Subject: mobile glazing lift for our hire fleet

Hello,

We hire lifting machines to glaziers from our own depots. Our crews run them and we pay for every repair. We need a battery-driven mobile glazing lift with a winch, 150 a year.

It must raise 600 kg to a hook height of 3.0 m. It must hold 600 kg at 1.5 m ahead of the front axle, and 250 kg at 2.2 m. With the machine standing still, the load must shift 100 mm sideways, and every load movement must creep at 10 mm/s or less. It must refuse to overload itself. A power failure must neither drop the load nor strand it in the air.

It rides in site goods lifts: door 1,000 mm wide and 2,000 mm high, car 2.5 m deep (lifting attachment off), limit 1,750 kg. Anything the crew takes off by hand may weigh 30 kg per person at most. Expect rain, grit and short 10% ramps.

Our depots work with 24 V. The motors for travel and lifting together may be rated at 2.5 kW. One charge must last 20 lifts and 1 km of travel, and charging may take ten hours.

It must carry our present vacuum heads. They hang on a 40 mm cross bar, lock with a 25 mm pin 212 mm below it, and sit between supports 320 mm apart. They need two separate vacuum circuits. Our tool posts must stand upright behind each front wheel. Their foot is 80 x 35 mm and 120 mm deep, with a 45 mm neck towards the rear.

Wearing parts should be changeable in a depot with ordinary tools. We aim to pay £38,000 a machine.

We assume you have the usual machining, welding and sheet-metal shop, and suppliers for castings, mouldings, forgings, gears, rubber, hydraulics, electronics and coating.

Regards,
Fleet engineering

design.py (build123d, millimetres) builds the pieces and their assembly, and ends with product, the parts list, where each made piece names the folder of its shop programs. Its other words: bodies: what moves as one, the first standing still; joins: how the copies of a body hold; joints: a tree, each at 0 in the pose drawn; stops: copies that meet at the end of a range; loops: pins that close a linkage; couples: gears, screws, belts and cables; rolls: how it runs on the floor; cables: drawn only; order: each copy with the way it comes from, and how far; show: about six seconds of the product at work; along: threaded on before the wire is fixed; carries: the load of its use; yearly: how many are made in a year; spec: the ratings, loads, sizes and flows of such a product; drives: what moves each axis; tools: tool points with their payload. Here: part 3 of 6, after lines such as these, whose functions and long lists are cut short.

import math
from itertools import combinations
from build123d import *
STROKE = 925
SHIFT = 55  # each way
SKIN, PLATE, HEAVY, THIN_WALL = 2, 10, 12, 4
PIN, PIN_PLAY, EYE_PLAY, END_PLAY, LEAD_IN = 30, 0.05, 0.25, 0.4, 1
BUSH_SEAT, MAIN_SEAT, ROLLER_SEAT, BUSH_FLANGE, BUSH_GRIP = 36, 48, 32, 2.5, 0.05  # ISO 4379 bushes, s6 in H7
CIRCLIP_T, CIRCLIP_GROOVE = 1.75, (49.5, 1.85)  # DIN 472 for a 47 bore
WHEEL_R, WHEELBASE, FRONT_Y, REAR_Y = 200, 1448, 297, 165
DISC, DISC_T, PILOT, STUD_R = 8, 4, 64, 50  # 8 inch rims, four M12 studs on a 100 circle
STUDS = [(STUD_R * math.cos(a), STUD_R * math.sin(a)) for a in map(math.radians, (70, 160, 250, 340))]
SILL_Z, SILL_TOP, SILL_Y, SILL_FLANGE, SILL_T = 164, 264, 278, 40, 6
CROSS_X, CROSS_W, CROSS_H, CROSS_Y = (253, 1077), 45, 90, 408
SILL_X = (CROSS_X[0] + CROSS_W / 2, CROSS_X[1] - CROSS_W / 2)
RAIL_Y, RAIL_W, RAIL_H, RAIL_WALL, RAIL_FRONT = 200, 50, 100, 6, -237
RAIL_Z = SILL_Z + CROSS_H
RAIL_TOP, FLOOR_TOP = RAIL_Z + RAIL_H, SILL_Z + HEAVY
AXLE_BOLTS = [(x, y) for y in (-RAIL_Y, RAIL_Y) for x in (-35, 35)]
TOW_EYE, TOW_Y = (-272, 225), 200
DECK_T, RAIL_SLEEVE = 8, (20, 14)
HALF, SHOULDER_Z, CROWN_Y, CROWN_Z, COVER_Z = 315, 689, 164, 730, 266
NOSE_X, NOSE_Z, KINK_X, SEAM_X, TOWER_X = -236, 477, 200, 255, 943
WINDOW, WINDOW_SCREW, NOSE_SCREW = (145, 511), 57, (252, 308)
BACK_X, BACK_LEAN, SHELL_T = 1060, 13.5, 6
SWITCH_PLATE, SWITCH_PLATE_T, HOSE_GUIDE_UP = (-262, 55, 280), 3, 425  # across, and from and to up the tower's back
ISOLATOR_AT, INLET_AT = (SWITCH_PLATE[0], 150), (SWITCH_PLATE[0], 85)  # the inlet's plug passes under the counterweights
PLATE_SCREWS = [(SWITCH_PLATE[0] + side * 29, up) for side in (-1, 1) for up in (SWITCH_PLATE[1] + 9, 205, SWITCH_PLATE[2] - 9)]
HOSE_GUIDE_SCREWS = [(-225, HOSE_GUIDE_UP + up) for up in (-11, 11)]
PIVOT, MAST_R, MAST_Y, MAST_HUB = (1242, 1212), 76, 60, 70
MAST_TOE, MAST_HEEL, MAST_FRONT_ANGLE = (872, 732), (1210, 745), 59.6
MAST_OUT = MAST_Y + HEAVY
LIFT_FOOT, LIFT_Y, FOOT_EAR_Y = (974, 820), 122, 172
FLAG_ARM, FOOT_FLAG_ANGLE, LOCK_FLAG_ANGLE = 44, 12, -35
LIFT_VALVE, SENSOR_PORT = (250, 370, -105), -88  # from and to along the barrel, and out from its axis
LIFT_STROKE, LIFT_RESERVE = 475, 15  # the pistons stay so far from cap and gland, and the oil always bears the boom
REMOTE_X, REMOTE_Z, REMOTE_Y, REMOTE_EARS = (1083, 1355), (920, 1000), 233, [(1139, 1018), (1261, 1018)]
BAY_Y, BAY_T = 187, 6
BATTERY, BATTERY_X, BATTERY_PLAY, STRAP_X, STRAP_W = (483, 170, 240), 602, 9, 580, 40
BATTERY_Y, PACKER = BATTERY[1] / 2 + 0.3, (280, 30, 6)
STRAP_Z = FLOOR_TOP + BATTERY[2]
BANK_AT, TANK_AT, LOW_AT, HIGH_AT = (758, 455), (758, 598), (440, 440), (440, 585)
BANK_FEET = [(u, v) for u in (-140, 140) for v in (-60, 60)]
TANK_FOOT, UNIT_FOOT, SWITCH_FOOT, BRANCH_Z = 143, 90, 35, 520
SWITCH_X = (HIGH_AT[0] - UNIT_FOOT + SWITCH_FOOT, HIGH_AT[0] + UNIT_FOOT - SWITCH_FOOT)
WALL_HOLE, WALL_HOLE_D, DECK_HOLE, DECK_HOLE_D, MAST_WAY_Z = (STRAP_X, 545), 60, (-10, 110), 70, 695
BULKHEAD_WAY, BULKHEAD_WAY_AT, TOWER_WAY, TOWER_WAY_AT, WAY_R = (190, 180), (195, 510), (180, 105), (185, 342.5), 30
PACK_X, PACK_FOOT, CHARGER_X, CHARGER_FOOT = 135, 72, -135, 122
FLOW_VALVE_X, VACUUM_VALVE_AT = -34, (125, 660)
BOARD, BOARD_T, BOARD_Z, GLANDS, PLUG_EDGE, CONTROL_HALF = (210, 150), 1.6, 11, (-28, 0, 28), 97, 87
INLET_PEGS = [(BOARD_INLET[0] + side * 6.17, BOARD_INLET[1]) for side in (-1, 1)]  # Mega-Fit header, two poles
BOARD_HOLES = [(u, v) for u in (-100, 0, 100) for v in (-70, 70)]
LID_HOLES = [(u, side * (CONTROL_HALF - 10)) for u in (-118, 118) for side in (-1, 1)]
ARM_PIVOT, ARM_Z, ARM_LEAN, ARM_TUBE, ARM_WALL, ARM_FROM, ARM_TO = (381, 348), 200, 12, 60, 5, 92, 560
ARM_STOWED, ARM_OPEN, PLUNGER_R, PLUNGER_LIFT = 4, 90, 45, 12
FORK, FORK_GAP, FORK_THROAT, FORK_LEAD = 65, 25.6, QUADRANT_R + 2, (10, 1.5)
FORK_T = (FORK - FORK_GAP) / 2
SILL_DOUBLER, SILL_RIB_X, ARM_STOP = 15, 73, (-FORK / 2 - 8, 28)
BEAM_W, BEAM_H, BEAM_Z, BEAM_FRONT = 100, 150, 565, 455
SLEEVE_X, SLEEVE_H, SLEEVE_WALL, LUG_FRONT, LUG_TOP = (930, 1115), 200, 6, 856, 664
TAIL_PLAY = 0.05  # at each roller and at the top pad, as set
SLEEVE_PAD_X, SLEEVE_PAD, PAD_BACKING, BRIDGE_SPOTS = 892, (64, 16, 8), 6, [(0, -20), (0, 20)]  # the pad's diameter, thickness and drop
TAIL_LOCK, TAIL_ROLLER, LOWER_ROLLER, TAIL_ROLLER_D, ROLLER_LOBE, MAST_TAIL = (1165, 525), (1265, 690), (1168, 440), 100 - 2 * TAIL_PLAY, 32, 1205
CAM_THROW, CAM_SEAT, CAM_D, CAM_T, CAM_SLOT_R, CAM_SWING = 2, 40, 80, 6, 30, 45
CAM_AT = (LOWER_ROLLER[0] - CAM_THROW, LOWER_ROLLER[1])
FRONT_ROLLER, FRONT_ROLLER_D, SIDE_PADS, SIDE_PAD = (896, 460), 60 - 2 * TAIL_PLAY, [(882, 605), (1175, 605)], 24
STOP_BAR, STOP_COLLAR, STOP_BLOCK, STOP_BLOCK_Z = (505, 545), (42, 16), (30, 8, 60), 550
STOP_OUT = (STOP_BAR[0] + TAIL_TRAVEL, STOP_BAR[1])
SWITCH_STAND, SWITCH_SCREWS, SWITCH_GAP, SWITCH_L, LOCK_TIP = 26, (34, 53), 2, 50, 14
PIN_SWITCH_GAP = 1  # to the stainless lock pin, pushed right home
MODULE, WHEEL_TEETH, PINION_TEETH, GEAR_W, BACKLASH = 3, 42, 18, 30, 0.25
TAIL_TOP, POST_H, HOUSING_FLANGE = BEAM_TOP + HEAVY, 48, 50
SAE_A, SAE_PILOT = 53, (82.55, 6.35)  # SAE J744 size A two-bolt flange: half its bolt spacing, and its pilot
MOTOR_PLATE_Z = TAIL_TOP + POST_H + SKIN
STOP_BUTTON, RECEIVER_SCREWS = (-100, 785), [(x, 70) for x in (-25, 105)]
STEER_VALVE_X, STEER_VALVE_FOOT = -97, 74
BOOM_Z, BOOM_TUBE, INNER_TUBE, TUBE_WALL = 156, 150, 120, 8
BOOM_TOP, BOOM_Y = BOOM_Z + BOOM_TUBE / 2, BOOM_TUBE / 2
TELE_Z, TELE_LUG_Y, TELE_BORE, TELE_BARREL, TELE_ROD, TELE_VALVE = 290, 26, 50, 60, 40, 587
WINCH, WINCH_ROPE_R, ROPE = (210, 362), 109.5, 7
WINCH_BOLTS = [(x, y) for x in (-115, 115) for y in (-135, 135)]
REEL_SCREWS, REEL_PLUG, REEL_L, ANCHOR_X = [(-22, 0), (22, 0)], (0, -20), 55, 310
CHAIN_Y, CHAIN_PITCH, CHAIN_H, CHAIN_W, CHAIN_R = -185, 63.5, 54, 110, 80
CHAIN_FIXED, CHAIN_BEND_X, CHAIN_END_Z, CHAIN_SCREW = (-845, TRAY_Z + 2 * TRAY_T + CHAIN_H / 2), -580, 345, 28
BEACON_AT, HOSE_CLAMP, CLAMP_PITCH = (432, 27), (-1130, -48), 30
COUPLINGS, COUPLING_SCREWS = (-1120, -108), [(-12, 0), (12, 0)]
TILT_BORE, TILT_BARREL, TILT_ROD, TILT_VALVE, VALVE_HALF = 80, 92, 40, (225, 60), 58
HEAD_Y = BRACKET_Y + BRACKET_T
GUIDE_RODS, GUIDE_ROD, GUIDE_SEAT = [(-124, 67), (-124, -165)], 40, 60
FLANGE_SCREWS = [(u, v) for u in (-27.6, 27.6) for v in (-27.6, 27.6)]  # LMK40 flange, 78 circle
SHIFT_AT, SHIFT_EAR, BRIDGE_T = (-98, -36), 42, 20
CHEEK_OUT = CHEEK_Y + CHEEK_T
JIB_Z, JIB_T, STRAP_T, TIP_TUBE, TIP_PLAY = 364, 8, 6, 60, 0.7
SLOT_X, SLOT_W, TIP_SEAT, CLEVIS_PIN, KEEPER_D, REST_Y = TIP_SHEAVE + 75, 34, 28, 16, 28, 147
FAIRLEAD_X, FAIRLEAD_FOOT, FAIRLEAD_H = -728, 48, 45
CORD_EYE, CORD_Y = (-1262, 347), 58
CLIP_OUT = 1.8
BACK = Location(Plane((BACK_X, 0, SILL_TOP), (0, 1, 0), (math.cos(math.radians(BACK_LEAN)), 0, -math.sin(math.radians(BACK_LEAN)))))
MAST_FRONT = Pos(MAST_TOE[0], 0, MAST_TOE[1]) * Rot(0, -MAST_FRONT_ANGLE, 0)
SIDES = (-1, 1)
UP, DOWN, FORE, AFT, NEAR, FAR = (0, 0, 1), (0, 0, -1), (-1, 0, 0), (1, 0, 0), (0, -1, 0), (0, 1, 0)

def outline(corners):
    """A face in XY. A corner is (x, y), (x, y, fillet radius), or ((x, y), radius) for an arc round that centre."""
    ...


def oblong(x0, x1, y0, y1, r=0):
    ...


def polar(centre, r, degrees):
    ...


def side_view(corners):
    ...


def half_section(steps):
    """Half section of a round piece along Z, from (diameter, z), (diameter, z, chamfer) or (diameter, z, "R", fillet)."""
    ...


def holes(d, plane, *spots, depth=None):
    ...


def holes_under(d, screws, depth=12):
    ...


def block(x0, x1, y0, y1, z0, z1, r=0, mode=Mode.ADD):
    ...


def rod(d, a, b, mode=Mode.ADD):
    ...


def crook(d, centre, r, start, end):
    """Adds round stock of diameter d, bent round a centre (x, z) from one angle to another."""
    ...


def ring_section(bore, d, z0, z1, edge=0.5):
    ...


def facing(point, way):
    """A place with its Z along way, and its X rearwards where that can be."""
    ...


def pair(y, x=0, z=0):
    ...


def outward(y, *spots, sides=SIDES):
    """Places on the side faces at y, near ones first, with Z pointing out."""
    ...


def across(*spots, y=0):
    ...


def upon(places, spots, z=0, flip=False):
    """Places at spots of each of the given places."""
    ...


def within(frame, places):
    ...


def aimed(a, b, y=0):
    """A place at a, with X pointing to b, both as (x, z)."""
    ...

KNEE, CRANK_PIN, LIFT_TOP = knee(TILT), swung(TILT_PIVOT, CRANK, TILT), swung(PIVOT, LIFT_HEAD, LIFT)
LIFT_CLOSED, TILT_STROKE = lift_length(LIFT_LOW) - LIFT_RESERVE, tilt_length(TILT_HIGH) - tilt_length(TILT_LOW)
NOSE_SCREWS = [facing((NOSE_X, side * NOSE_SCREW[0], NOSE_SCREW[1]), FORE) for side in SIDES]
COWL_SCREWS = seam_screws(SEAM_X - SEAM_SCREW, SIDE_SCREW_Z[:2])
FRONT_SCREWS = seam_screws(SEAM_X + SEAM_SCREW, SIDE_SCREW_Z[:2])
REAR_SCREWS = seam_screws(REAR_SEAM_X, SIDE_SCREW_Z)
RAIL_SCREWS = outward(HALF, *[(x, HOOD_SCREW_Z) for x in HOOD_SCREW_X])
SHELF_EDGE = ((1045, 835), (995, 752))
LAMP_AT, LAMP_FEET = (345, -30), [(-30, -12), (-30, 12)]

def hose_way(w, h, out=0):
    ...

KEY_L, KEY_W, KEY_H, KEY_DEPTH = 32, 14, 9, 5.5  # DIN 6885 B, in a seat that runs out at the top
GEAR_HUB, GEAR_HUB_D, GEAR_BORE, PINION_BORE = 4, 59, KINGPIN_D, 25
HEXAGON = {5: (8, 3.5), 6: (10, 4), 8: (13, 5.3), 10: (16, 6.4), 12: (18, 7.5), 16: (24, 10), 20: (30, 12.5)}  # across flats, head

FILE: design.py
BUTTON = {5: (9.5, 2.75), 6: (10.5, 3.3), 8: (14, 4.4), 10: (17.5, 5.5)}  # ISO 7380 head
CAP = {3: 5.5, 4: 7, 5: 8.5, 6: 10, 8: 13, 10: 16, 12: 18}  # ISO 4762 head


def hexagon(flats, z=0):
    return Pos(0, 0, z) * outline([polar((0, 0), flats / math.sqrt(3), 60 * k) for k in range(6)])


def make_bolt(m, length):
    with BuildPart() as p:
        extrude(hexagon(HEXAGON[m][0]), HEXAGON[m][1], dir=UP)
        revolve(half_section([(0, -length), (m, -length, 0.6), (m, 0), (0, 0)]))
    return p.part


def make_cap_screw(m, length):
    with BuildPart() as p:
        revolve(half_section([(0, -length), (m, -length, 0.1 * m), (m, 0), (CAP[m], 0), (CAP[m], m, 0.1 * m), (0, m)]))
        extrude(hexagon(0.8 * m, 0.45 * m), m, dir=UP, mode=Mode.SUBTRACT)
    return p.part


def make_button_screw(m, length):
    d, high = BUTTON[m]
    with BuildPart() as p:
        revolve(half_section([(0, -length), (m, -length, 0.6), (m, 0), (d, 0), (d, 0.15 * high), (0.82 * d, 0.62 * high), (0.45 * d, high), (0, high)]))
        extrude(hexagon(0.6 * m, 0.4 * high), high, dir=UP, mode=Mode.SUBTRACT)
    return p.part


def make_threaded_rod(m, length, socket=False):
    with BuildPart() as p:
        revolve(half_section([(0, -length), (m, -length, 0.6), (m, 0), (0, 0)]))
        if socket:
            extrude(hexagon(m / 2), 0.8 * m, dir=DOWN, mode=Mode.SUBTRACT)
    return p.part


def make_nut(m, high, collar=0):
    with BuildPart() as p:
        extrude(hexagon(HEXAGON[m][0]), high, dir=UP)
        if collar:
            revolve(half_section([(0, high), (0.94 * HEXAGON[m][0], high), (0.8 * HEXAGON[m][0], high + collar), (0, high + collar)]))
        holes(m, Plane.XY, (0, 0))
    return p.part


def make_ring(bore, d, width, edge=0):
    """A washer, plain bush, seal or bearing ring."""
    with BuildPart() as p:
        revolve(ring_section(bore, d, 0, width, edge))
    return p.part


def make_cone(bore, d, width):
    return make_ring(bore, (bore + d) / 2 - 0.2, width, 1.5 if bore > 50 else 1)


def make_cup(bore, d, width):
    return make_ring((bore + d) / 2, d, width, 0.3)


def make_circlip():
    """DIN 472, as it sits in its groove."""
    with BuildPart() as p:
        rod(CIRCLIP_GROOVE[0], (0, 0, 0), (0, 0, CIRCLIP_T))
        holes(42.6, Plane.XY, (1, 0))
        for side in SIDES:
            x, y = polar((0, 0), 20.2, side * 17)
            rod(7, (x, y, 0), (x, y, CIRCLIP_T))
            holes(2.5, Plane.XY, (x, y))
        block(0, 30, -3, 3, 0, CIRCLIP_T, mode=Mode.SUBTRACT)
    return p.part


def make_dowel(d, length):
    with BuildPart() as p:
        revolve(half_section([(0, 0), (d, 0, d / 10), (d, length, d / 10), (0, length)]))
    return p.part


def make_clevis_pin(grip):
    """ISO 2341 B, with its head on z = 0."""
    with BuildPart() as p:
        revolve(half_section([(0, -grip - 11), (CLEVIS_PIN, -grip - 11, 2), (CLEVIS_PIN, 0), (25, 0), (25, 4.5, 1), (0, 4.5)]))
        holes(4, Plane.XZ, (0, -grip - CLIP_OUT))
    return p.part


def make_r_clip():
    """In XZ, with its straight leg through a pin that lies along Y."""
    with BuildPart() as p:
        with BuildLine(Plane.XZ) as wire:
            Line((0, -22), (0, 28))
            ThreePointArc((0, 28), (-9, 37), (-18, 28))
            Spline((-18, 28), (-7, 9), (-9.45, 0), (-7, -9), (-12, -19), tangents=[(0, -1), (-1, -2)])
        sweep(Face(Wire.make_circle(1.5, Plane.XY.offset(-22))), wire.line)
    return p.part


def make_cord_eye():
    """Its ring lies flat, at the cord's distance from the tube."""
    out = CORD_Y - TIP_TUBE / 2
    with BuildPart() as p:
        revolve(half_section([(0, -7), (6, -7, 0.6), (6, 0), (11, 0), (11, 3), (6, 5), (6, out - 5), (0, out - 5)]))
        with Locations(Pos(0, 0, out) * Rot(90, 0, 0)):
            Torus(6, 2)
    return p.part


def make_side_pad():
    with BuildPart() as p:
        revolve(half_section([(0, -22), (SIDE_PAD, -22, 2), (SIDE_PAD, 0), (0, 0)]))
        extrude(hexagon(12), 10, dir=DOWN, mode=Mode.SUBTRACT)
    return p.part


def make_hose_fitting():
    with BuildPart() as p:
        revolve(half_section([(0, -10), (12, -10, 1), (12, 0), (13, 0), (13, 24), (17, 24), (17, 50, 1), (0, 50)]))
        extrude(hexagon(17), 7, dir=UP)
        extrude(hexagon(17, 10), 11, dir=UP)
    return p.part


def make_flanged_bush(bore, d, length):
    with BuildPart() as p:
        revolve(half_section([(bore, -length, 0.5), (d + BUSH_GRIP, -length, 1), (d + BUSH_GRIP, 0), (d + 14, 0), (d + 14, BUSH_FLANGE), (bore, BUSH_FLANGE, 0.5)]))
    return p.part


def make_key():
    with BuildPart() as p:
        block(0, KEY_H, -KEY_W / 2, KEY_W / 2, -KEY_L / 2, KEY_L / 2)
    return p.part


def make_grommet(d, t):
    """For a hole of d in plate of t that lies under z = 0."""
    with BuildPart() as p:
        revolve(half_section([(d - 7, -t - 2), (d - 1, -t - 2), (d + 2, -t), (d, -t), (d, 0), (d + 5, 0), (d + 5, 2, 1), (d - 7, 2)]))
    return p.part


def make_edge_trim(w, h, t):
    """Round a hose way in plate of t that lies under z = 0."""
    with BuildPart() as p:
        extrude(Pos(0, 0, 2) * (hose_way(w, h, 5) - hose_way(w, h, -3)), t + 4, dir=DOWN)
        extrude(hose_way(w, h, 6) - hose_way(w, h), t, dir=DOWN, mode=Mode.SUBTRACT)
    return p.part


def make_grease_nipple():
    with BuildPart() as p:
        revolve(half_section([(0, -6), (6, -6), (6, 4), (4.5, 7), (6.5, 9), (5, 12), (0, 12)]))
        extrude(hexagon(9), 4, dir=UP)
    return p.part


def make_guide_bush():
    """LMK40 sizes, flange on z = 0; its liner aligns itself to the rod."""
    with BuildPart() as p:
        extrude(outline(oblong(-37.5, 37.5, -37.5, 37.5, 10)), 13)
        revolve(half_section([(0, -67), (GUIDE_SEAT - PIN_PLAY, -67, 1), (GUIDE_SEAT - PIN_PLAY, 0), (0, 0)]))
        holes(GUIDE_ROD, Plane.XY, (0, 0))
        with Locations(*[(u, v, 13) for u, v in FLANGE_SCREWS]):
            CounterBoreHole(4.5, 7, 8.5, 13)
    return p.part


def make_shackle():
    """Hangs from its pin, which lies along X."""
    with BuildPart() as p:
        crook(13, (0, -48), 17, 180, 360)
        for side in SIDES:
            rod(13, (side * 17, 0, -48), (side * 17, 0, -10))
            rod(30, (side * 9, 0, 0), (side * 24, 0, 0))
        rod(16, (-25, 0, 0), (25, 0, 0), mode=Mode.SUBTRACT)
    return p.part


def make_shackle_pin():
    with BuildPart() as p:
        rod(16, (-26, 0, 0), (24, 0, 0))
        rod(24, (24, 0, 0), (38, 0, 0))
    return p.part


def make_ball_lock_pin():
    with BuildPart() as p:
        revolve(half_section([(0, -2 * MAST_OUT - LOCK_TIP), (20, -2 * MAST_OUT - LOCK_TIP, 2), (20, 0), (32, 0), (32, 18), (56, 26), (56, 42, 4), (18, 42), (18, 47), (0, 47)]))
    return p.part


def make_plunger_body():
    with BuildPart() as p:
        rod(16, (0, 0, -FORK_T), (0, 0, 0))
        extrude(hexagon(19), 8, dir=UP)
        rod(18, (0, 0, 8), (0, 0, 34))
        rod(14.1, (0, 0, 4), (0, 0, 9 + PLUNGER_LIFT), mode=Mode.SUBTRACT)
        holes(10.05, Plane.XY, (0, 0))
    return p.part


def make_plunger_pin():
    with BuildPart() as p:
        revolve(half_section([(0, -FORK_T - 10), (10, -FORK_T - 10, 1), (10, 4), (14, 4), (14, 9), (10, 9), (10, 34.5), (22, 34.5), (24, 50), (0, 50)]))
        extrude(side_view([(-8, 48), (10, 48), (24, 74, 5), (12, 82, 5)]), 7, both=True)
    return p.part


def make_arm_wheel():
    with BuildPart() as p:
        revolve(half_section([(20, -17.5), (30, -17.5), (34, -8), (76, -8), (80, -15), (100, -15, 5), (100, 15, 5), (80, 15), (76, 8), (34, 8), (30, 17.5), (20, 17.5)]))
    return p.part


# ======== Wheels and drive axle

def make_rim():
    wall = [(101.5, 52), (115, 54), (115, 60, 2), (98.5, 58, 4), (98, 34, 3), (88, 28, 3), (88, DISC + 12, 3), (74, DISC + 12, 3), (68, DISC + DISC_T, 3), (PILOT / 2 + 0.2, DISC + DISC_T),
              (PILOT / 2 + 0.2, DISC), (88, DISC), (88, -28), (98, -34), (98.5, -58), (115, -60), (115, -54), (101.5, -52)]
    with BuildPart() as p:
        revolve(side_view(wall))
        holes(13, Plane.XY, *STUDS)
        rod(9, (-66, 66, 26), (-58, 58, 52))
    return p.part


def tyre_section(half, r, shoulder):
    wall = [(101.5, 52), (115, 54), (119, half - 6), (150, half, 60), (r - 6, half - 3, shoulder), (r, 12, 200)]
    return side_view([*wall, *[(c[0], -c[1], *c[2:]) for c in reversed(wall)]])


def make_front_tyre():
    lugs, half = 20, 65
    with BuildPart() as p:
        revolve(tyre_section(half, WHEEL_R - 12, 20))
        for side in SIDES:
            with PolarLocations(0, lugs, 90 * (side + 1) / lugs):
                with Locations(Pos(186, 0, side * 33) * Rot(side * 24, 0, 0)):
                    Box(36, 25, 72)
        revolve(side_view([(150, -80), (150, -half - 1), (WHEEL_R - 6, 4 - half), (WHEEL_R, -20), (WHEEL_R, 20), (WHEEL_R - 6, half - 4), (150, half + 1), (150, 80), (220, 80), (220, -80)]), mode=Mode.SUBTRACT)
    return p.part


def make_rear_tyre():
    with BuildPart() as p:
        revolve(tyre_section(75, WHEEL_R, 24))
        for z in (-42, -14, 14, 42):
            revolve(ring_section(2 * WHEEL_R - 14, 2 * WHEEL_R + 10, z - 2, z + 2, 0), mode=Mode.SUBTRACT)
        for side in SIDES:
            with PolarLocations(0, 36, 2.5 * side):
                with Locations(Pos(WHEEL_R + 2, 0, side * 46) * Rot(side * 12, 0, 0)):
                    Box(20, 5, 64, mode=Mode.SUBTRACT)
    return p.part


HUB_REACH, MOTOR_AT = FRONT_Y + DISC, (-112, 40)

def make_drive_axle():
    """Drawn from the middle of the axle."""
    end = HUB_REACH - HEAVY - 0.5
    with BuildPart() as p:
        rod(68, (0, -end, 0), (0, end, 0))
        extrude(Pos(0, -110, 0) * side_view([((0, 0), 85), (MOTOR_AT, 66)]), 40, both=True)
        for side in SIDES:
            block(-52, 52, side * RAIL_Y - 22, side * RAIL_Y + 22, 0, RAIL_Z - WHEEL_R)
            rod(35.06, (0, side * end, 0), (0, side * (end - 50), 0), mode=Mode.SUBTRACT)
            rod(45, (0, side * (end - 49.5), 0), (0, side * (end - 60), 0), mode=Mode.SUBTRACT)
        holes(12, Plane.XY.offset(RAIL_Z - WHEEL_R), *AXLE_BOLTS, depth=28)
    return p.part


def make_traction_motor():
    with BuildPart() as p:
        revolve(half_section([(0, 0), (128, 0), (128, 14), (120, 14), (120, 180), (124, 180), (124, 196), (105, 196), (105, 238, 4), (0, 238)]))
        block(-30, 30, -78, -50, 110, 170)
    return p.part


def make_half_shaft():
    with BuildPart() as p:
        revolve(half_section([(0, -HEAVY - 60), (44, -HEAVY - 60), (44, -HEAVY - 50.3), (35, -HEAVY - 50.3), (35, -HEAVY), (125, -HEAVY), (125, 0), (PILOT, 0), (PILOT, 6), (54, 6), (50, 20, 2), (0, 20)]))
        for x, y in STUDS:
            rod(12, (x, y, 0), (x, y, 26))
    return p.part


# ======== Cylinders, along X from their eyes

def make_barrel(bore, d, length, stroke, rod_d, eye_half):
    """The piston's room begins at PISTON_FROM."""
    r = d / 2
    with BuildPart() as p:
        rod(PIN + 26, (0, -eye_half, 0), (0, eye_half, 0))
        block(0, 40, -18, 18, -22, 22)
        revolve(side_view([(36, 0), (36, r - 5), (41, r), (length - 3, r), (length, r - 3), (length, 0)]), Axis.X)
        rod(bore, (PISTON_FROM, 0, 0), (PISTON_FROM + PISTON + stroke, 0, 0), mode=Mode.SUBTRACT)
        rod(rod_d + 0.06, (PISTON_FROM, 0, 0), (length, 0, 0), mode=Mode.SUBTRACT)
        holes(PIN + EYE_PLAY, Plane.XZ, (0, 0))
    return p.part


def make_lift_barrel():
    """With its port block, counterbalance valve with its lowering screw, and the gland's feed pipe. The sensor's ISO 6149 port opens into the piston's side of that valve."""
    length, (start, end, out) = 690, LIFT_VALVE
    with BuildPart() as p:
        add(make_barrel(63, 76, length, LIFT_STROKE, 40, FOOT_EAR_Y - LIFT_Y - 0.5))
        block(97, 220, -22, 22, -68, -32)
        block(start, end, -22, 22, out, -32, 3)
        rod(20, (end, 0, SENSOR_PORT), (end + 30, 0, SENSOR_PORT))
        rod(10, (end + 30, 0, SENSOR_PORT), (end + 40, 0, SENSOR_PORT))
        rod(18, (length - 45, 0, -34), (length - 45, 0, -60))
        rod(10, (length - 45, 0, -51), (210, 0, -51))
        rod(14, (start, 0, SENSOR_PORT), (start + 15, 0, SENSOR_PORT), mode=Mode.SUBTRACT)
    return p.part


def feed_pipes(valve, ports, y, z, r):
    """Adds a steel pipe from each end of a holding valve to a port boss on a barrel of radius r."""
    out = Vector(0, y, z).normalized()
    for side, x in zip(SIDES, ports):
        rod(20, Vector(x, 0, 0) + out * (r - 3), Vector(x, y, z) + out * 8)
        rod(10, (x, y, z), (valve + side * VALVE_HALF, y, z))


def make_telescope_barrel():
    with BuildPart() as p:
        add(make_barrel(TELE_BORE, TELE_BARREL, 1060, STROKE, TELE_ROD, TELE_LUG_Y - 0.5))
        feed_pipes(TELE_VALVE, (72, 1025), 36, -9, TELE_BARREL / 2)
    return p.part


def make_tilt_barrel():
    along, out = TILT_VALVE
    with BuildPart() as p:
        add(make_barrel(TILT_BORE, TILT_BARREL, 490, TILT_STROKE, TILT_ROD, INNER_TUBE / 2 - 0.5))
        block(along - VALVE_HALF, along + VALVE_HALF, -12, 12, TILT_BARREL / 2 - 3, out)
        feed_pipes(along, (72, 400), 0, out - 6, TILT_BARREL / 2)
    return p.part


PISTON_FROM, PISTON = 60, 50


def make_rod_eye(eye_half, neck, neck_d, pin=PIN):
    with BuildPart() as p:
        rod(pin + 26, (0, -eye_half, 0), (0, eye_half, 0))
        rod(neck_d, (0, 0, 0), (-neck, 0, 0))
        holes(pin + EYE_PLAY, Plane.XZ, (0, 0))
    return p.part


def make_piston_rod(bore, closed, rod_d, neck):
    """closed: the cylinder's length between its pins when drawn in."""
    end = PISTON_FROM - closed
    with BuildPart() as p:
        rod(rod_d, (-neck, 0, 0), (end, 0, 0))
        rod(bore - 0.1, (end, 0, 0), (end + PISTON, 0, 0))
    return p.part


SHIFT_CAP, SHIFT_GLAND = -152, 88
SHIFT_PORTS = [(18, SHIFT_CAP + 17, z) for z in (-55, -33)]


def make_shift_barrel():
    """Along Y through the head, flanged to the near plate."""
    with BuildPart() as p:
        rod(56, (0, SHIFT_CAP, 0), (0, SHIFT_GLAND, 0))
        extrude(Pos(0, -HEAD_Y, 0) * side_view([((-SHIFT_EAR, 0), 11), ((0, -1), 31), ((SHIFT_EAR, 0), 11), ((0, 1), 31)]), 8, dir=NEAR)
        block(-18, 18, SHIFT_CAP, SHIFT_CAP + 34, -66, 0)
        holes_under(12, [facing(port, AFT) for port in SHIFT_PORTS])
        rod(40, (0, -110, 0), (0, -110 + 30 + 2 * SHIFT, 0), mode=Mode.SUBTRACT)
        rod(22.06, (0, 0, 0), (0, SHIFT_GLAND, 0), mode=Mode.SUBTRACT)
        holes(9, Plane.XZ.offset(HEAD_Y), (-SHIFT_EAR, 0), (SHIFT_EAR, 0), depth=9)
    return p.part


def make_shift_rod():
    """Drawn from the coupler's middle."""
    with BuildPart() as p:
        rod(22, (0, SHIFT - 110, 0), (0, CHEEK_OUT, 0))
        rod(39.9, (0, SHIFT - 110, 0), (0, SHIFT - 80, 0))
        rod(10, (0, CHEEK_OUT - 24, 0), (0, CHEEK_OUT, 0), mode=Mode.SUBTRACT)
    return p.part


def make_holding_valve():
    """Double counterbalance valve, which stands on its banjo bolts on z = 0."""
    with BuildPart() as p:
        block(-VALVE_HALF, VALVE_HALF, -16, 16, 0, 40, 3)
        for side in SIDES:
            rod(22, (side * VALVE_HALF, 0, 20), (side * 80, 0, 20))
            rod(11, (side * 80, 0, 20), (side * 100, 0, 20))
            rod(16, (side * 40, 0, 20), (side * 40, -30, 20))
    return p.part


def make_orbital_motor(length, shaft):
    """SAE A two-bolt flange on z = 0. If shaft is set, it has its pilot below it and a bore for the 25 mm keyed shaft."""
    with BuildPart() as p:
        extrude(outline([((0, -SAE_A), 15), ((1, 0), 47), ((0, SAE_A), 15), ((-1, 0), 47)]), 14)
        revolve(half_section([(0, 14), (78, 14), (78, length - 45), (86, length - 45), (86, length, 3), (0, length)]))
        block(-48, 0, -28, 28, 40, 85)
        with PolarLocations(30, 7):
            with Locations((0, 0, length)):
                Cylinder(6, 8)
        if shaft:
            rod(SAE_PILOT[0] - PIN_PLAY, (0, 0, 0), (0, 0, -SAE_PILOT[1]))
            holes(25.06, Plane.XY, (0, 0), depth=30)
            rod(32, (0, 0, 29.8), (0, 0, 36), mode=Mode.SUBTRACT)
        holes(13, Plane.XY, (0, -SAE_A), (0, SAE_A), depth=15)
    return p.part


SHAFT_END = TAIL_TOP + GEAR_HUB - MOTOR_PLATE_Z - HEAVY + 0.5


def make_motor_shaft():
    with BuildPart() as p:
        revolve(half_section([(10, SHAFT_END + 20), (10, SHAFT_END), (PINION_BORE, SHAFT_END, 1), (PINION_BORE, SHAFT_END + GEAR_W - 0.5), (31, SHAFT_END + GEAR_W - 0.5), (31, -8.3), (25, -8.3),
                              (25, 30), (31, 30), (31, 35.5), (0, 35.5), (0, SHAFT_END + 20)]))
        block(8, 15.5, -4, 4, SHAFT_END + 2, SHAFT_END + GEAR_W - 3)
    return p.part


# ======== Winch, drawn from its drum's middle

WINCH_Y, WINCH_FOOT = 150, BOOM_TOP + PLATE - WINCH[1]


def make_winch_frame():
    cheek = [(136, WINCH_FOOT), (136, 20), ((133, 42), 15), ((0, 0), 122), ((-125, 45), 13), (-136, 20), (-136, WINCH_FOOT)]
    with BuildPart() as p:
        for side in SIDES:
            extrude(Pos(0, side * WINCH_Y, 0) * side_view(cheek), 14, dir=(0, side, 0))
            for x, y in WINCH_BOLTS:
                if y * side > 0:
                    block(x - 21, x + 21, *sorted((side * (WINCH_Y - 32), side * WINCH_Y)), WINCH_FOOT, WINCH_FOOT + 12)
            rod(160, (0, side * WINCH_Y, 0), (0, side * (WINCH_Y + 28), 0))
        for x, z in ((133, 42), (-125, 45)):
            rod(18, (x, -WINCH_Y - 19, z), (x, WINCH_Y + 19, z))
        for side in SIDES:
            rod(16, (side * 120, -WINCH_Y, WINCH_FOOT + 24), (side * 120, -WINCH_Y - 21, WINCH_FOOT + 24))
        block(-128, -86, -WINCH_Y - 15.5, -WINCH_Y, -45, 25)  # rating plate
        for angle in range(0, 360, 60):
            x, z = polar((0, 0), 68, angle + 30)
            rod(14, (x, -WINCH_Y, z), (x, -WINCH_Y - 34, z))
        rod(50.1, (0, -WINCH_Y - 20, 0), (0, WINCH_Y + 20, 0), mode=Mode.SUBTRACT)
        holes(12, Plane.XY.offset(WINCH_FOOT), *WINCH_BOLTS, depth=13)
        holes(12, Plane.XZ.offset(WINCH_Y + 28), (-SAE_A, 0), (SAE_A, 0), depth=20)
    return p.part


def make_winch_drum():
    r = WINCH_ROPE_R - ROPE / 2
    half = [(0, WINCH_Y + 19.8), (50, WINCH_Y + 19.8), (50, WINCH_Y - 0.5), (150, WINCH_Y - 0.5), (150, 112), (234, 112), (234, 102), (2 * r, 102)]
    with BuildPart() as p:
        revolve(half_section([*half, *[(d, -z) for d, z in reversed(half)]]))
    return p.part


def make_winch_valve():
    with BuildPart() as p:
        block(-30, 75, -35, 35, 0, 44, 3)
        rod(16, (75, 0, 20), (105, 0, 20))
        for y in (-18, 18):
            rod(17, (48, y, 44), (48, y, 104))
            rod(17, (48, y, 95), (22, y, 95))
    return p.part


def make_fairlead():
    with BuildPart() as p:
        block(-FAIRLEAD_FOOT - 12, FAIRLEAD_FOOT + 12, -24, 24, 0, 6, 4)
        block(-36, 36, -62, 62, 0, 5)
        block(-36, 2, -62, 62, 83, 88)
        block(2, 8, -62, 62, 0, 88)
        block(1, 9, -34, 34, 27, 63, mode=Mode.SUBTRACT)
        for side in SIDES:
            rod(26, (-17, side * 42, 5), (-17, side * 42, 83))
            block(8, 36, side * 55 - 3, side * 55 + 3, 5, 88)
            rod(22, (23, -55, FAIRLEAD_H + side * 22), (23, 55, FAIRLEAD_H + side * 22))
            rod(14, (23, -64, FAIRLEAD_H + side * 22), (23, 64, FAIRLEAD_H + side * 22))
        holes(6.6, Plane.XY, (-FAIRLEAD_FOOT, 0), (FAIRLEAD_FOOT, 0), depth=7)
    return p.part


# ======== Hook, drawn down from the rope's end

def make_rope_eye():
    with BuildPart() as p:
        rod(15, (0, 0, 0), (0, 0, -135))
        for z in (-22, -92):
            block(-13, 18, -12, 12, z - 12, z + 12, 5)
        crook(10, (0, -180), 19, 150, 390)
        for side in SIDES:
            rod(8.5, (side * 18, 0, -174), (side * 2, 0, -128))
    return p.part


def make_swivel():
    """The upper hook hangs in the rope's eye, square to it."""
    with BuildPart() as p:
        crook(17, (0, -213), 27.8, -90, 200)
        rod(17, (0, 0, -236), (0, 0, -272))
        revolve(half_section([(0, -270), (64, -270, 4), (64, -360, 4), (0, -360)]))
        rod(20.1, (0, 0, -361), (0, 0, -330), mode=Mode.SUBTRACT)
        rod(32, (0, 0, -330), (0, 0, -319.5), mode=Mode.SUBTRACT)
    return p.part


def make_hook():
    with BuildPart() as p:
        revolve(half_section([(0, -320), (31, -320), (31, -330), (20, -330), (20, -404), (0, -404)]))
        crook(20.5, (0, -430), 29, 165, 452)
        rod(5, (-8, 0, -396), (-27, 0, -424))
    return p.part


def make_limit_weight():
    """Hangs from the cord's end; its ring lies round the rope."""
    x, y, _ = Vector(*FALL) - Vector(*CORD_FALL)
    with BuildPart() as p:
        extrude(Pos(x, y, 2) * Face(Wire.make_circle(18)), 4)
        rod(3, (x, y, 4), (0, 0, 4))
        holes(28, Plane.XY, (x, y))
        rod(5, (0, 0, 8), (17, 0, -150))
        extrude(side_view([(7, -150, 4), (31, -136, 8), (67, -212, 10), (41, -240, 10), (27, -184, 10)]), 11, both=True)
    return p.part


# ======== Energy chain

def make_chain_link():
    r, y = CHAIN_H / 2, CHAIN_W / 2
    with BuildPart() as p:
        for side in SIDES:
            extrude(Pos(0, side * y, 0) * side_view([((0, 0), r), (CHAIN_PITCH - 18, -r), (CHAIN_PITCH - 18, r)]), 5, dir=(0, -side, 0))
            extrude(Pos(0, side * (y - 5), 0) * side_view([((CHAIN_PITCH, 0), r), (18, r), (18, -r)]), 5, dir=(0, -side, 0))
            rod(CHAIN_H + 0.6, (CHAIN_PITCH, side * (y - 5.3), 0), (CHAIN_PITCH, side * (y + 1), 0), mode=Mode.SUBTRACT)
            block(CHAIN_PITCH - 18, CHAIN_PITCH, *sorted((side * (y - 5.3), side * y)), -r, r, mode=Mode.SUBTRACT)
            rod(CHAIN_H + 0.6, (0, side * (y - 5), 0), (0, side * (y - 11), 0), mode=Mode.SUBTRACT)
            block(CHAIN_PITCH / 2 - 12, CHAIN_PITCH / 2 + 12, 10 - y, y - 10, *sorted((side * r, side * (r - 7))))
        holes(20, Plane.XZ, (0, 0))
        holes(20.2, Plane.XZ, (CHAIN_PITCH, 0))
        holes(6, Plane.XY.offset(-r), *[(CHAIN_PITCH / 2, side * CHAIN_SCREW) for side in SIDES], depth=8)
    return p.part


def make_chain_pin():
    with BuildPart() as p:
        Cylinder(10, 10.5)
    return p.part


# ======== Supply, hydraulics and controls, each on its feet on z = 0

def make_battery():
    length, width, height = BATTERY
    with BuildPart() as p:
        block(-length / 2, length / 2, -width / 2, width / 2, 0, height, 8)
        for side in SIDES:
            rod(22, (-length / 2 + 35, side * 50, height), (-length / 2 + 35, side * 50, height + 18))
    return p.part


def make_battery_packer():
    """Drawn free; the batteries squeeze it by a quarter, and it takes up the 2 mm that their cases vary."""
    length, width, thick = PACKER
    with BuildPart() as p:
        block(-length / 2, length / 2, -width / 2, width / 2, 0, thick)
    return p.part


def make_pump_block():
    with BuildPart() as p:
        block(-PACK_FOOT - 12, PACK_FOOT + 12, -30, 30, 0, 6, 4)
        block(-55, 55, -35, 35, 6, 165, 4)
        for y in (-18, 18):
            rod(20, (55, y, 135), (78, y, 135))
        rod(24, (0, 0, 165), (0, 0, 190))
        holes(18, Plane.XY.offset(165), (FLOW_VALVE_X, 0), depth=40)
        holes(9, Plane.XY, (-PACK_FOOT, 0), (PACK_FOOT, 0))
    return p.part


def make_flow_valve():
    """Screw-in cartridge with its coil above z = 0."""
    with BuildPart() as p:
        revolve(half_section([(0, -38), (15, -38, 1), (15, -12), (18, -12), (18, 8), (36, 8), (36, 52, 2), (16, 52), (16, 60, 1), (0, 60)]))
        extrude(hexagon(22), 8, dir=UP)
    return p.part


def make_pump_motor():
    with BuildPart() as p:
        rod(114, (0, 35, 105), (0, 215, 105))
        rod(46, (0, 110, 180), (0, 175, 180))
        for x in (-35, 35):
            rod(10, (x, 195, 140), (x, 195, 175))
    return p.part


def make_oil_tank():
    with BuildPart() as p:
        extrude(Pos(0, -35, 0) * side_view(oblong(-80, 80, 22, 205, 25)), 190, dir=NEAR)
        rod(44, (30, -160, 200), (30, -160, 225))
        block(-5, 25, -232, -224, 95, 195)
    return p.part


def make_footed_box(half_length, half_width, height, foot):
    with BuildPart() as p:
        block(-foot - 9, foot + 9, -half_width + 4, half_width - 4, 0, 3, 4)
        block(-half_length, half_length, -half_width, half_width, 0, height, 5)
        holes(6.6, Plane.XY, (-foot, 0), (foot, 0))
    return p.part


def make_switchgear(half_length, half_width, height, foot, studs):
    """A boxed unit with terminal studs on its face."""
    with BuildPart() as p:
        add(make_footed_box(half_length, half_width, height, foot))
        for x, y in studs:
            rod(10, (x, y, height), (x, y, height + 14))
    return p.part


def make_branch_fuse():
    return make_switchgear(22, 14, 24, SWITCH_FOOT, [(-10, 0), (10, 0)])


def make_valve_bank():
    with BuildPart() as p:
        block(-150, 150, -70, 70, 0, 6, 5)
        block(-128, 128, -36, 36, 6, 62, 3)
        for x in range(-100, 101, 40):
            rod(35, (x, -78, 36), (x, 78, 36))
            for y in (-16, 16):
                rod(16, (x, y, 62), (x, y, 80))
        rod(22, (-128, 0, 35), (-165, 0, 35))  # the loom's plug
        holes(6.6, Plane.XY, *BANK_FEET)
    return p.part


def make_vacuum_pump():
    with BuildPart() as p:
        block(-UNIT_FOOT - 9, UNIT_FOOT + 9, -36, 36, 0, 3, 4)
        block(-75, -5, -42, 42, 3, 88, 8)
        rod(70, (-5, 0, 42), (76, 0, 42))
        rod(12, (-40, 0, 60), (-40, 56, 60))
        holes(6.6, Plane.XY, (-UNIT_FOOT, 0), (UNIT_FOOT, 0))
    return p.part


def make_vacuum_valve():
    """With a port at each side and its coil in front."""
    with BuildPart() as p:
        add(make_footed_box(24, 22, 40, SWITCH_FOOT))
        rod(12, (0, -28, 20), (0, 28, 20))
        rod(32, (0, 0, 40), (0, 0, 80))
    return p.part


def make_vacuum_tank():
    with BuildPart() as p:
        block(-TANK_FOOT - 9, TANK_FOOT + 9, -20, 20, 0, 3, 4)
        block(-90, 90, -15, 15, 3, 12)
        revolve(Pos(0, 0, 52) * side_view([(-128, 0), (-128, 45, 30), (128, 45, 30), (128, 0)]), Axis((0, 0, 52), AFT))
        rod(14, (-136, 0, 52), (136, 0, 52))
        holes(6.6, Plane.XY, (-TANK_FOOT, 0), (TANK_FOOT, 0), depth=4)
    return p.part


def make_control_box():
    with BuildPart() as p:
        block(-150, 150, -70, 70, 0, 3, 5)
        block(-128, 128, -CONTROL_HALF, CONTROL_HALF, 0, 65, 8)
        block(-125, 125, 3 - CONTROL_HALF, CONTROL_HALF - 3, 3, 65, 5, mode=Mode.SUBTRACT)
        for u, v in LID_HOLES:
            rod(16, (u, v, 3), (u, v, 65))
        for u, v in BOARD_HOLES:
            rod(8, (u, v, 3), (u, v, BOARD_Z))
        holes(4, Plane.XY.offset(65), *LID_HOLES, depth=14)
        holes(3, Plane.XY.offset(BOARD_Z), *BOARD_HOLES, depth=7)
        holes(6.6, Plane.XY, *BANK_FEET)
        for side in SIDES:
            for v in GLANDS:
                rod(24, (side * 127, v, 42), (side * 140, v, 42))
                rod(15, (side * 120, v, 42), (side * 141, v, 42), mode=Mode.SUBTRACT)
    return p.part


def make_control_lid():
    with BuildPart() as p:
        block(-128, 128, -CONTROL_HALF, CONTROL_HALF, 0, 4, 8)
        holes(4.5, Plane.XY, *LID_HOLES)
    return p.part


def make_control_board():
    with BuildPart() as p:
        block(-BOARD[0] / 2, BOARD[0] / 2, -BOARD[1] / 2, BOARD[1] / 2, 0, BOARD_T)
        holes(3.2, Plane.XY, *BOARD_HOLES)
        holes(3, Plane.XY, *INLET_PEGS)
    return p.part


def make_panel_part(d, panel, head_d, head, body):
    """A switch or socket, held in a hole of d by its own nut behind the panel."""
    with BuildPart() as p:
        revolve(half_section([(0, -panel - body), (d, -panel - body), (d, 0), (head_d, 0), (head_d, head, 3), (0, head)]))
    return p.part


def make_isolator():
    with BuildPart() as p:
        add(make_panel_part(30, PLATE + SWITCH_PLATE_T, 52, 14, 45))
        block(-6, 6, -26, 26, 14, 34, 4)
    return p.part


def make_stop_button():
    with BuildPart() as p:
        revolve(half_section([(0, -45), (22, -45), (22, 0), (30, 0), (30, 10), (20, 10), (20, 20), (40, 22), (40, 32, 4), (0, 34)]))
    return p.part


def make_receiver():
    with BuildPart() as p:
        block(-92, 92, -62, 62, 0, 22, 8)
        holes(6, Plane.XY, *[(x - 40, 0) for x, _ in RECEIVER_SCREWS], depth=12)
    return p.part


def make_handset():
    """Two joysticks, a stop button and a display."""
    with BuildPart() as p:
        block(-110, 110, -55, 55, 0, 42, 22)
        for side in SIDES:
            rod(34, (side * 62, 0, 42), (side * 62, 0, 50))
            rod(14, (side * 62, 0, 50), (side * 62, 0, 72))
        rod(30, (0, 22, 42), (0, 22, 60))
        block(-30, 30, -38, -6, 41, 42, 2, mode=Mode.SUBTRACT)
    return p.part


def make_pressure_sensor():
    with BuildPart() as p:
        revolve(half_section([(0, -12), (14, -12, 1), (14, 0), (21, 0), (21, 52, 1), (14, 52), (14, 72), (0, 72)]))
        extrude(hexagon(22), 10, dir=UP)
    return p.part


def make_boom_sensor():
    """Hangs under z = 0; its plug stands up through the end cap."""
    with BuildPart() as p:
        block(-32, 32, -32, 32, -REEL_L, 0, 8)
        rod(14, (*REEL_PLUG, 0), (*REEL_PLUG, 16))
        holes(6, Plane.XY, *REEL_SCREWS, depth=12)
    return p.part


def make_proximity_switch():
    """Its face lies on z = 0."""
    with BuildPart() as p:
        revolve(half_section([(0, 0), (12, 0, 0.5), (12, SWITCH_L - 8), (10, SWITCH_L - 8), (10, SWITCH_L), (0, SWITCH_L)]))
    return p.part


def make_switch_nut():
    with BuildPart() as p:
        extrude(hexagon(17), 4, dir=UP)
        holes(12, Plane.XY, (0, 0))
    return p.part


def make_jib_socket():
    """M12 A-coded to IEC 61076-2-101, screwed into the wall under z = 0."""
    with BuildPart() as p:
        revolve(half_section([(0, -10), (16, -10, 1), (16, 0), (12, 0), (12, 14, 0.5), (0, 14)]))
        extrude(hexagon(19), 4, dir=UP)
    return p.part


def make_jib_plug():
    """Drawn from its socket's wall."""
    with BuildPart() as p:
        revolve(half_section([(0, 14), (12, 14), (12, 5), (15, 5, 0.5), (15, 19), (13, 19), (13, 21), (15, 21), (15, 40), (9, 50), (0, 50)]))
    return p.part


def make_steering_valve():
    foot = STEER_VALVE_FOOT
    with BuildPart() as p:
        block(-24, 24, -foot - 11, foot + 11, 0, 6, 4)
        block(-24, 24, -48, 48, 6, 110, 4)
        for y in (-24, 24):
            rod(36, (0, y, 110), (0, y, 175))
            rod(18, (0, y, 60), (0, 2.6 * y, 60))
        holes(9, Plane.XY, (0, -foot), (0, foot))
    return p.part


def make_lamp_foot():
    with BuildPart() as p:
        block(-39, 20, -22, 22, 0, 3, 4)
        extrude(side_view([(-14, 3), (14, 3), ((0, 36), 20)]), 10, both=True)
        rod(18, (0, 0, 38), (62, 0, 38))
        rod(48, (62, 0, 38), (105, 0, 38))
        holes(6.6, Plane.XY, *LAMP_FEET, depth=4)
    return p.part


def make_lamp_lens():
    with BuildPart() as p:
        rod(50, (105, 0, 38), (178, 0, 38))
    return p.part


def make_hose_clamp():
    """Twin clamp to DIN 3015-3."""
    with BuildPart() as p:
        block(-14, 14, -30, 30, 0, 26, 3)
        holes(21, Plane.YZ, *[(side * (CLAMP_PITCH + 2) / 2, 13) for side in SIDES])
        holes(9, Plane.XY, (0, 0))
    return p.part


def make_vacuum_couplings():
    """Hangs from z = 0, with a quick coupling for each circuit of the vacuum head."""
    with BuildPart() as p:
        block(-20, 20, -20, 20, -75, 0, 3)
        for side in SIDES:
            rod(17, (0, side * 10, -64), (-62, side * 10, -64))
        holes(6, Plane.XY, *COUPLING_SCREWS, depth=14)
    return p.part


def make_beacon():
    """Its stud passes through the flange on z = 0; the lamp points along Y."""
    with BuildPart() as p:
        rod(20, (0, 0, -16), (0, 0, 0))
        revolve(half_section([(0, 0), (62, 0), (62, 50, 10), (0, 50)]))
        rod(48, (0, 0, 28), (0, 50, 28))
        rod(54, (0, 50, 28), (0, 92, 28))
    return p.part


# ======== Where each copy lies, body by body

HOME = [Location()]
HAND = {-1: "left", 1: "right"}
WALL_Y = BAY_Y + BAY_T
SHELF_Y = (MAST_OUT + FOOT_EAR_Y) / 2
on_wall = lambda side, *spots: outward(WALL_Y, *spots, sides=[side])
feet = lambda reach: [(-reach, 0), (reach, 0)]
centre = [(0, 0)]
handed = lambda side: Rot(0, 0, 90 - 90 * side)
turned_over = lambda side: Rot(90 - 90 * side, 0, 0)


def pinned(frame, name, spot, half, washer="Pin washer", screw="Pin screw", thick=5):
    """A pin across the machine with a washer and a screw at each end."""
    ends = within(frame, outward(half + END_PLAY / 2, spot))
    return {name: within(frame, across(spot)), washer: ends, screw: upon(ends, centre, thick)}


def merged(*tables):
    out = {}
    for table in tables:
        for name, places in table.items():
            out[name] = out.get(name, []) + list(places)
    return out


def inside(frame, table):
    return {name: within(frame, places) for name, places in table.items()}


SMALL, LARGE = dict(washer="Small washer", screw="Small pin screw", thick=2), dict(washer="Large washer", thick=6)
BANK, CONTROL = on_wall(-1, BANK_AT), on_wall(1, BANK_AT)
VACUUM_PUMPS, VACUUM_TANKS, DRIVER = on_wall(-1, LOW_AT, HIGH_AT), outward(WALL_Y, TANK_AT), on_wall(1, LOW_AT)
CONTACTOR, FUSE, BOARD_FUSE, CHARGER_FUSE = [on_wall(1, (x, z)) for z in (HIGH_AT[1], BRANCH_Z) for x in SWITCH_X]
EARTH, LEVEL = on_wall(-1, (SWITCH_X[1] + SWITCH_FOOT, BRANCH_Z)), on_wall(-1, (SWITCH_X[0], BRANCH_Z))
VACUUM_VALVES = [facing((TOWER_X, side * VACUUM_VALVE_AT[0], VACUUM_VALVE_AT[1]), FORE) * Rot(0, 0, 90) for side in SIDES]
PACK, CHARGER = [Pos(PACK_X, 0, RAIL_TOP + DECK_T)], [Pos(CHARGER_X, 0, RAIL_TOP + DECK_T) * Rot(0, 0, 90)]
LAMP, WINDOWS = [MAST_FRONT * Pos(*LAMP_AT, -4)], outward(HALF, WINDOW)
FOOT_FLAGS = [place * Rot(0, 0, -side * FOOT_FLAG_ANGLE) for side, place in zip(SIDES, outward(FOOT_EAR_Y + HEAVY, LIFT_FOOT))]
SHACKLES = {side: [place * handed(side) * Rot(0, 0, 90)] for side, place in zip(SIDES, pair(TOW_Y, *TOW_EYE))}
ARM_ROOTS = {side: Pos(ARM_PIVOT[0], side * ARM_PIVOT[1], ARM_Z) * Rot(-side * ARM_LEAN, 0, 0) for side in SIDES}
ARMS = {side: ARM_ROOTS[side] * Rot(0, 0, side * ARM_STOWED) for side in SIDES}
FORK_Z = FORK / 2
LIFT_AT = {side: aimed(LIFT_FOOT, LIFT_TOP, side * LIFT_Y) for side in SIDES}
QUADRANTS = [ARM_ROOTS[side] * turned_over(side) for side in SIDES]
BRIDGE, CAMS = [Pos(SLEEVE_PAD_X, 0, LUG_TOP)], outward(MAST_OUT, CAM_AT)
TOP_PAD = upon(BRIDGE, centre, TAIL_PLAY, True)
# One switch sees the stop bar's screw when the tail is right out, the other the lock pin's tip; only air lies round and ahead of them otherwise
SWITCH_BRACKETS = [place * Rot(0, 0, turn) for place, turn in zip(outward(MAST_OUT, STOP_OUT, TAIL_LOCK, sides=[1]), (90, -90))]
STOP_HEAD_Y = BEAM_W / 2 + STOP_COLLAR[1] + 5
ROLLERS = {"tail roller": ("Tail roller", TAIL_ROLLER), "lower roller": ("Tail roller", LOWER_ROLLER), "front roller": ("Front roller", FRONT_ROLLER)}

BODIES = {"frame": merged({
    "Floor": [Pos(0, 0, SILL_Z)],
    "Left sill": [Pos(SILL_X[0], -SILL_Y, (SILL_Z + SILL_TOP) / 2)], "Right sill": [Pos(SILL_X[0], SILL_Y, (SILL_Z + SILL_TOP) / 2)],
    "Sill doubler": pair(SILL_Y - SILL_DOUBLER / 2, ARM_PIVOT[0], ARM_Z), "Sill rib": [Pos(ARM_PIVOT[0] + u * SILL_RIB_X, 0, 0) * handed(side) for side in SIDES for u in SIDES],
    "Front cross tube": [Pos(CROSS_X[0], 0, SILL_Z + CROSS_H / 2)], "Rear cross tube": [Pos(CROSS_X[1], 0, SILL_Z + CROSS_H / 2)],
    "Upright": pair(CROSS_Y - CROSS_H / 2, CROSS_X[0], RAIL_Z),
    "Rail": pair(RAIL_Y, 0, RAIL_Z + RAIL_H / 2), "Rail sleeve": upon(HOME, AXLE_BOLTS, RAIL_Z + RAIL_H / 2),
    "Front plate": [Pos(RAIL_FRONT, 0, 0)], "Cowl tab": [screw * Pos(0, 0, -SKIN - BAY_T) * Rot(0, 0, 90 - 90 * side) for screw, side in zip(NOSE_SCREWS, SIDES)],
    "Tow lug": pair(TOW_Y, *TOW_EYE),
    "Battery stop": [Pos(BATTERY_X + side * (BATTERY[0] + PLATE + BATTERY_PLAY) / 2, 0, FLOOR_TOP) for side in SIDES],
    "Bulkhead": [Pos(TOWER_X, 0, 0)], "Sleeve": [Pos(0, 0, BEAM_Z)], "Tower back": [BACK], "Left shell": HOME, "Right shell": HOME,
    "Sleeve lug": pair(MAST_Y + HEAVY / 2), "Side pad": outward(MAST_OUT + 0.5, *SIDE_PADS),
    "Pad bridge": BRIDGE, "Sleeve pad": TOP_PAD, "Pad backing": upon(TOP_PAD, centre, SLEEVE_PAD[2] - PAD_BACKING),
    "Adjuster": upon(BRIDGE, BRIDGE_SPOTS, 23 + TAIL_PLAY), "Adjuster nut": upon(BRIDGE, BRIDGE_SPOTS, HEAVY), "Roller cam": CAMS, "Cam screw": upon(CAMS, [(-CAM_SLOT_R, 0)], CAM_T),
    "Switch bracket": SWITCH_BRACKETS, "Bracket screw": upon(SWITCH_BRACKETS, [(u, 0) for u in SWITCH_SCREWS], 3), "Switch nut": upon(SWITCH_BRACKETS, centre, SWITCH_STAND),
    "Tail switch": outward(STOP_HEAD_Y + HEXAGON[10][1] + SWITCH_GAP, STOP_OUT, sides=[1]), "Pin switch": outward(MAST_OUT + LOCK_TIP + PIN_SWITCH_GAP, TAIL_LOCK, sides=[1]),
    "Mast plate": pair(MAST_Y + HEAVY / 2), "Mast front": [MAST_FRONT * Pos(0, 0, -4)],
    "Mast back": [Pos(MAST_HEEL[0], 0, MAST_HEEL[1]) * Rot(0, BACK_LEAN - 90, 0) * Pos(0, 0, 5)],
    "Mast hub": across(PIVOT), "Pivot bush": outward(MAST_OUT, PIVOT),
    "Foot ear": pair(FOOT_EAR_Y + HEAVY / 2), "Foot shelf": [aimed(*SHELF_EDGE, side * SHELF_Y) for side in SIDES],
    "Foot gusset": [aimed(*SHELF_EDGE, side * MAST_OUT) * Pos(s, 0, 0) * handed(side) for side in SIDES for s in (16, 72)],
    "Foot pin": [facing((LIFT_FOOT[0], side * (FOOT_EAR_Y + HEAVY + MAST_Y - 4) / 2, LIFT_FOOT[1]), NEAR) for side in SIDES],
    "Flag": FOOT_FLAGS, "Pin screw": upon(FOOT_FLAGS, centre, 6), "Flag screw": upon(FOOT_FLAGS, [(FLAG_ARM, 0)], 6),
    "Front hoop": HOME, "Rear hoop": HOME, "Hood rail": pair(HALF - SKIN - 3), "Bay wall": pair(BAY_Y + BAY_T / 2),
    "Wall grommet": outward(WALL_Y, WALL_HOLE), "Deck grommet": [Pos(*DECK_HOLE, RAIL_TOP + DECK_T)],
    "Bulkhead trim": [facing((TOWER_X, side * BULKHEAD_WAY_AT[0], BULKHEAD_WAY_AT[1]), FORE) for side in SIDES], "Tower trim": [BACK * Pos(side * TOWER_WAY_AT[0], TOWER_WAY_AT[1]) for side in SIDES],
    "Drive axle": [Pos(0, 0, WHEEL_R)], "Traction motor": [facing((MOTOR_AT[0], -70, WHEEL_R + MOTOR_AT[1]), FAR)],
    "Deck": [Pos(0, 0, RAIL_TOP)], "Axle bolt": upon(HOME, AXLE_BOLTS, RAIL_TOP + DECK_T),

    "Battery packer": [*[facing((BATTERY_X + side * (BATTERY[0] + BATTERY_PLAY) / 2, 0, FLOOR_TOP + 20), (-side, 0, 0)) for side in SIDES],
                       *[facing((BATTERY_X, side * (RAIL_Y - RAIL_W / 2), RAIL_Z + RAIL_H / 2), (0, -side, 0)) for side in SIDES]],
    "Battery": pair(BATTERY_Y, BATTERY_X, FLOOR_TOP), "Battery strap": [Pos(STRAP_X, 0, STRAP_Z)], "Strap screw": pair(RAIL_Y, STRAP_X, STRAP_Z + DECK_T),
    "Pump block": PACK, "Pump motor": PACK, "Oil tank": PACK, "Flow valve": upon(PACK, [(FLOW_VALVE_X, 0)], 165), "Foot screw": upon(PACK, feet(PACK_FOOT), 6), "Charger": CHARGER,
    "Valve bank": BANK, "Vacuum pump": VACUUM_PUMPS, "Vacuum tank": VACUUM_TANKS, "Vacuum valve": VACUUM_VALVES, "Level sensor": LEVEL, "Traction controller": DRIVER, "Contactor": CONTACTOR, "Main fuse": FUSE,
    "Board fuse": BOARD_FUSE, "Charger fuse": CHARGER_FUSE, "Earth tag": EARTH, "Earth screw": upon(EARTH, centre, 1),
    "Control box": CONTROL, "Control board": upon(CONTROL, centre, BOARD_Z), "Board screw": upon(CONTROL, BOARD_HOLES, BOARD_Z + BOARD_T),
    "Control lid": upon(CONTROL, centre, 65), "Lid screw": upon(CONTROL, LID_HOLES, 69),
    "Unit screw": [*upon(CHARGER, feet(CHARGER_FOOT), 3), *upon(BANK, BANK_FEET, 6), *upon(CONTROL, BANK_FEET, 3), *upon(VACUUM_PUMPS + DRIVER, feet(UNIT_FOOT), 3),
                   *upon(VACUUM_TANKS, feet(TANK_FOOT), 3), *upon(CONTACTOR + FUSE + BOARD_FUSE + CHARGER_FUSE + VACUUM_VALVES + LEVEL, feet(SWITCH_FOOT), 3)],
    "Switch plate": [BACK], "Hose guide": [BACK], "Plate screw": upon([BACK], PLATE_SCREWS + HOSE_GUIDE_SCREWS, SWITCH_PLATE_T),
    "Isolator": upon([BACK], [ISOLATOR_AT], SWITCH_PLATE_T), "Charging inlet": upon([BACK], [INLET_AT], SWITCH_PLATE_T), "Panel nut": upon([BACK], [ISOLATOR_AT, INLET_AT], -PLATE, True),
    "Lamp foot": LAMP, "Lamp lens": LAMP, "Lamp screw": upon(LAMP, LAMP_FEET, 3),
    "Remote tray": HOME, "Tray screw": outward(MAST_OUT + SKIN, *REMOTE_EARS, sides=[-1]), "Handset": [Pos(sum(REMOTE_X) / 2, -(REMOTE_Y + MAST_OUT) / 2, REMOTE_Z[0] + SKIN)],
    "Cowl top": HOME, "Left cowl": HOME, "Right cowl": HOME, "Hood": HOME,
    "Left panel": [Location(Plane((0, SKIN - HALF, 0), AFT, NEAR))], "Right panel": [Location(Plane((0, HALF - SKIN, 0), FORE, FAR))],
    "Cover screw": [*NOSE_SCREWS, *COWL_SCREWS, *FRONT_SCREWS, *REAR_SCREWS, *RAIL_SCREWS],
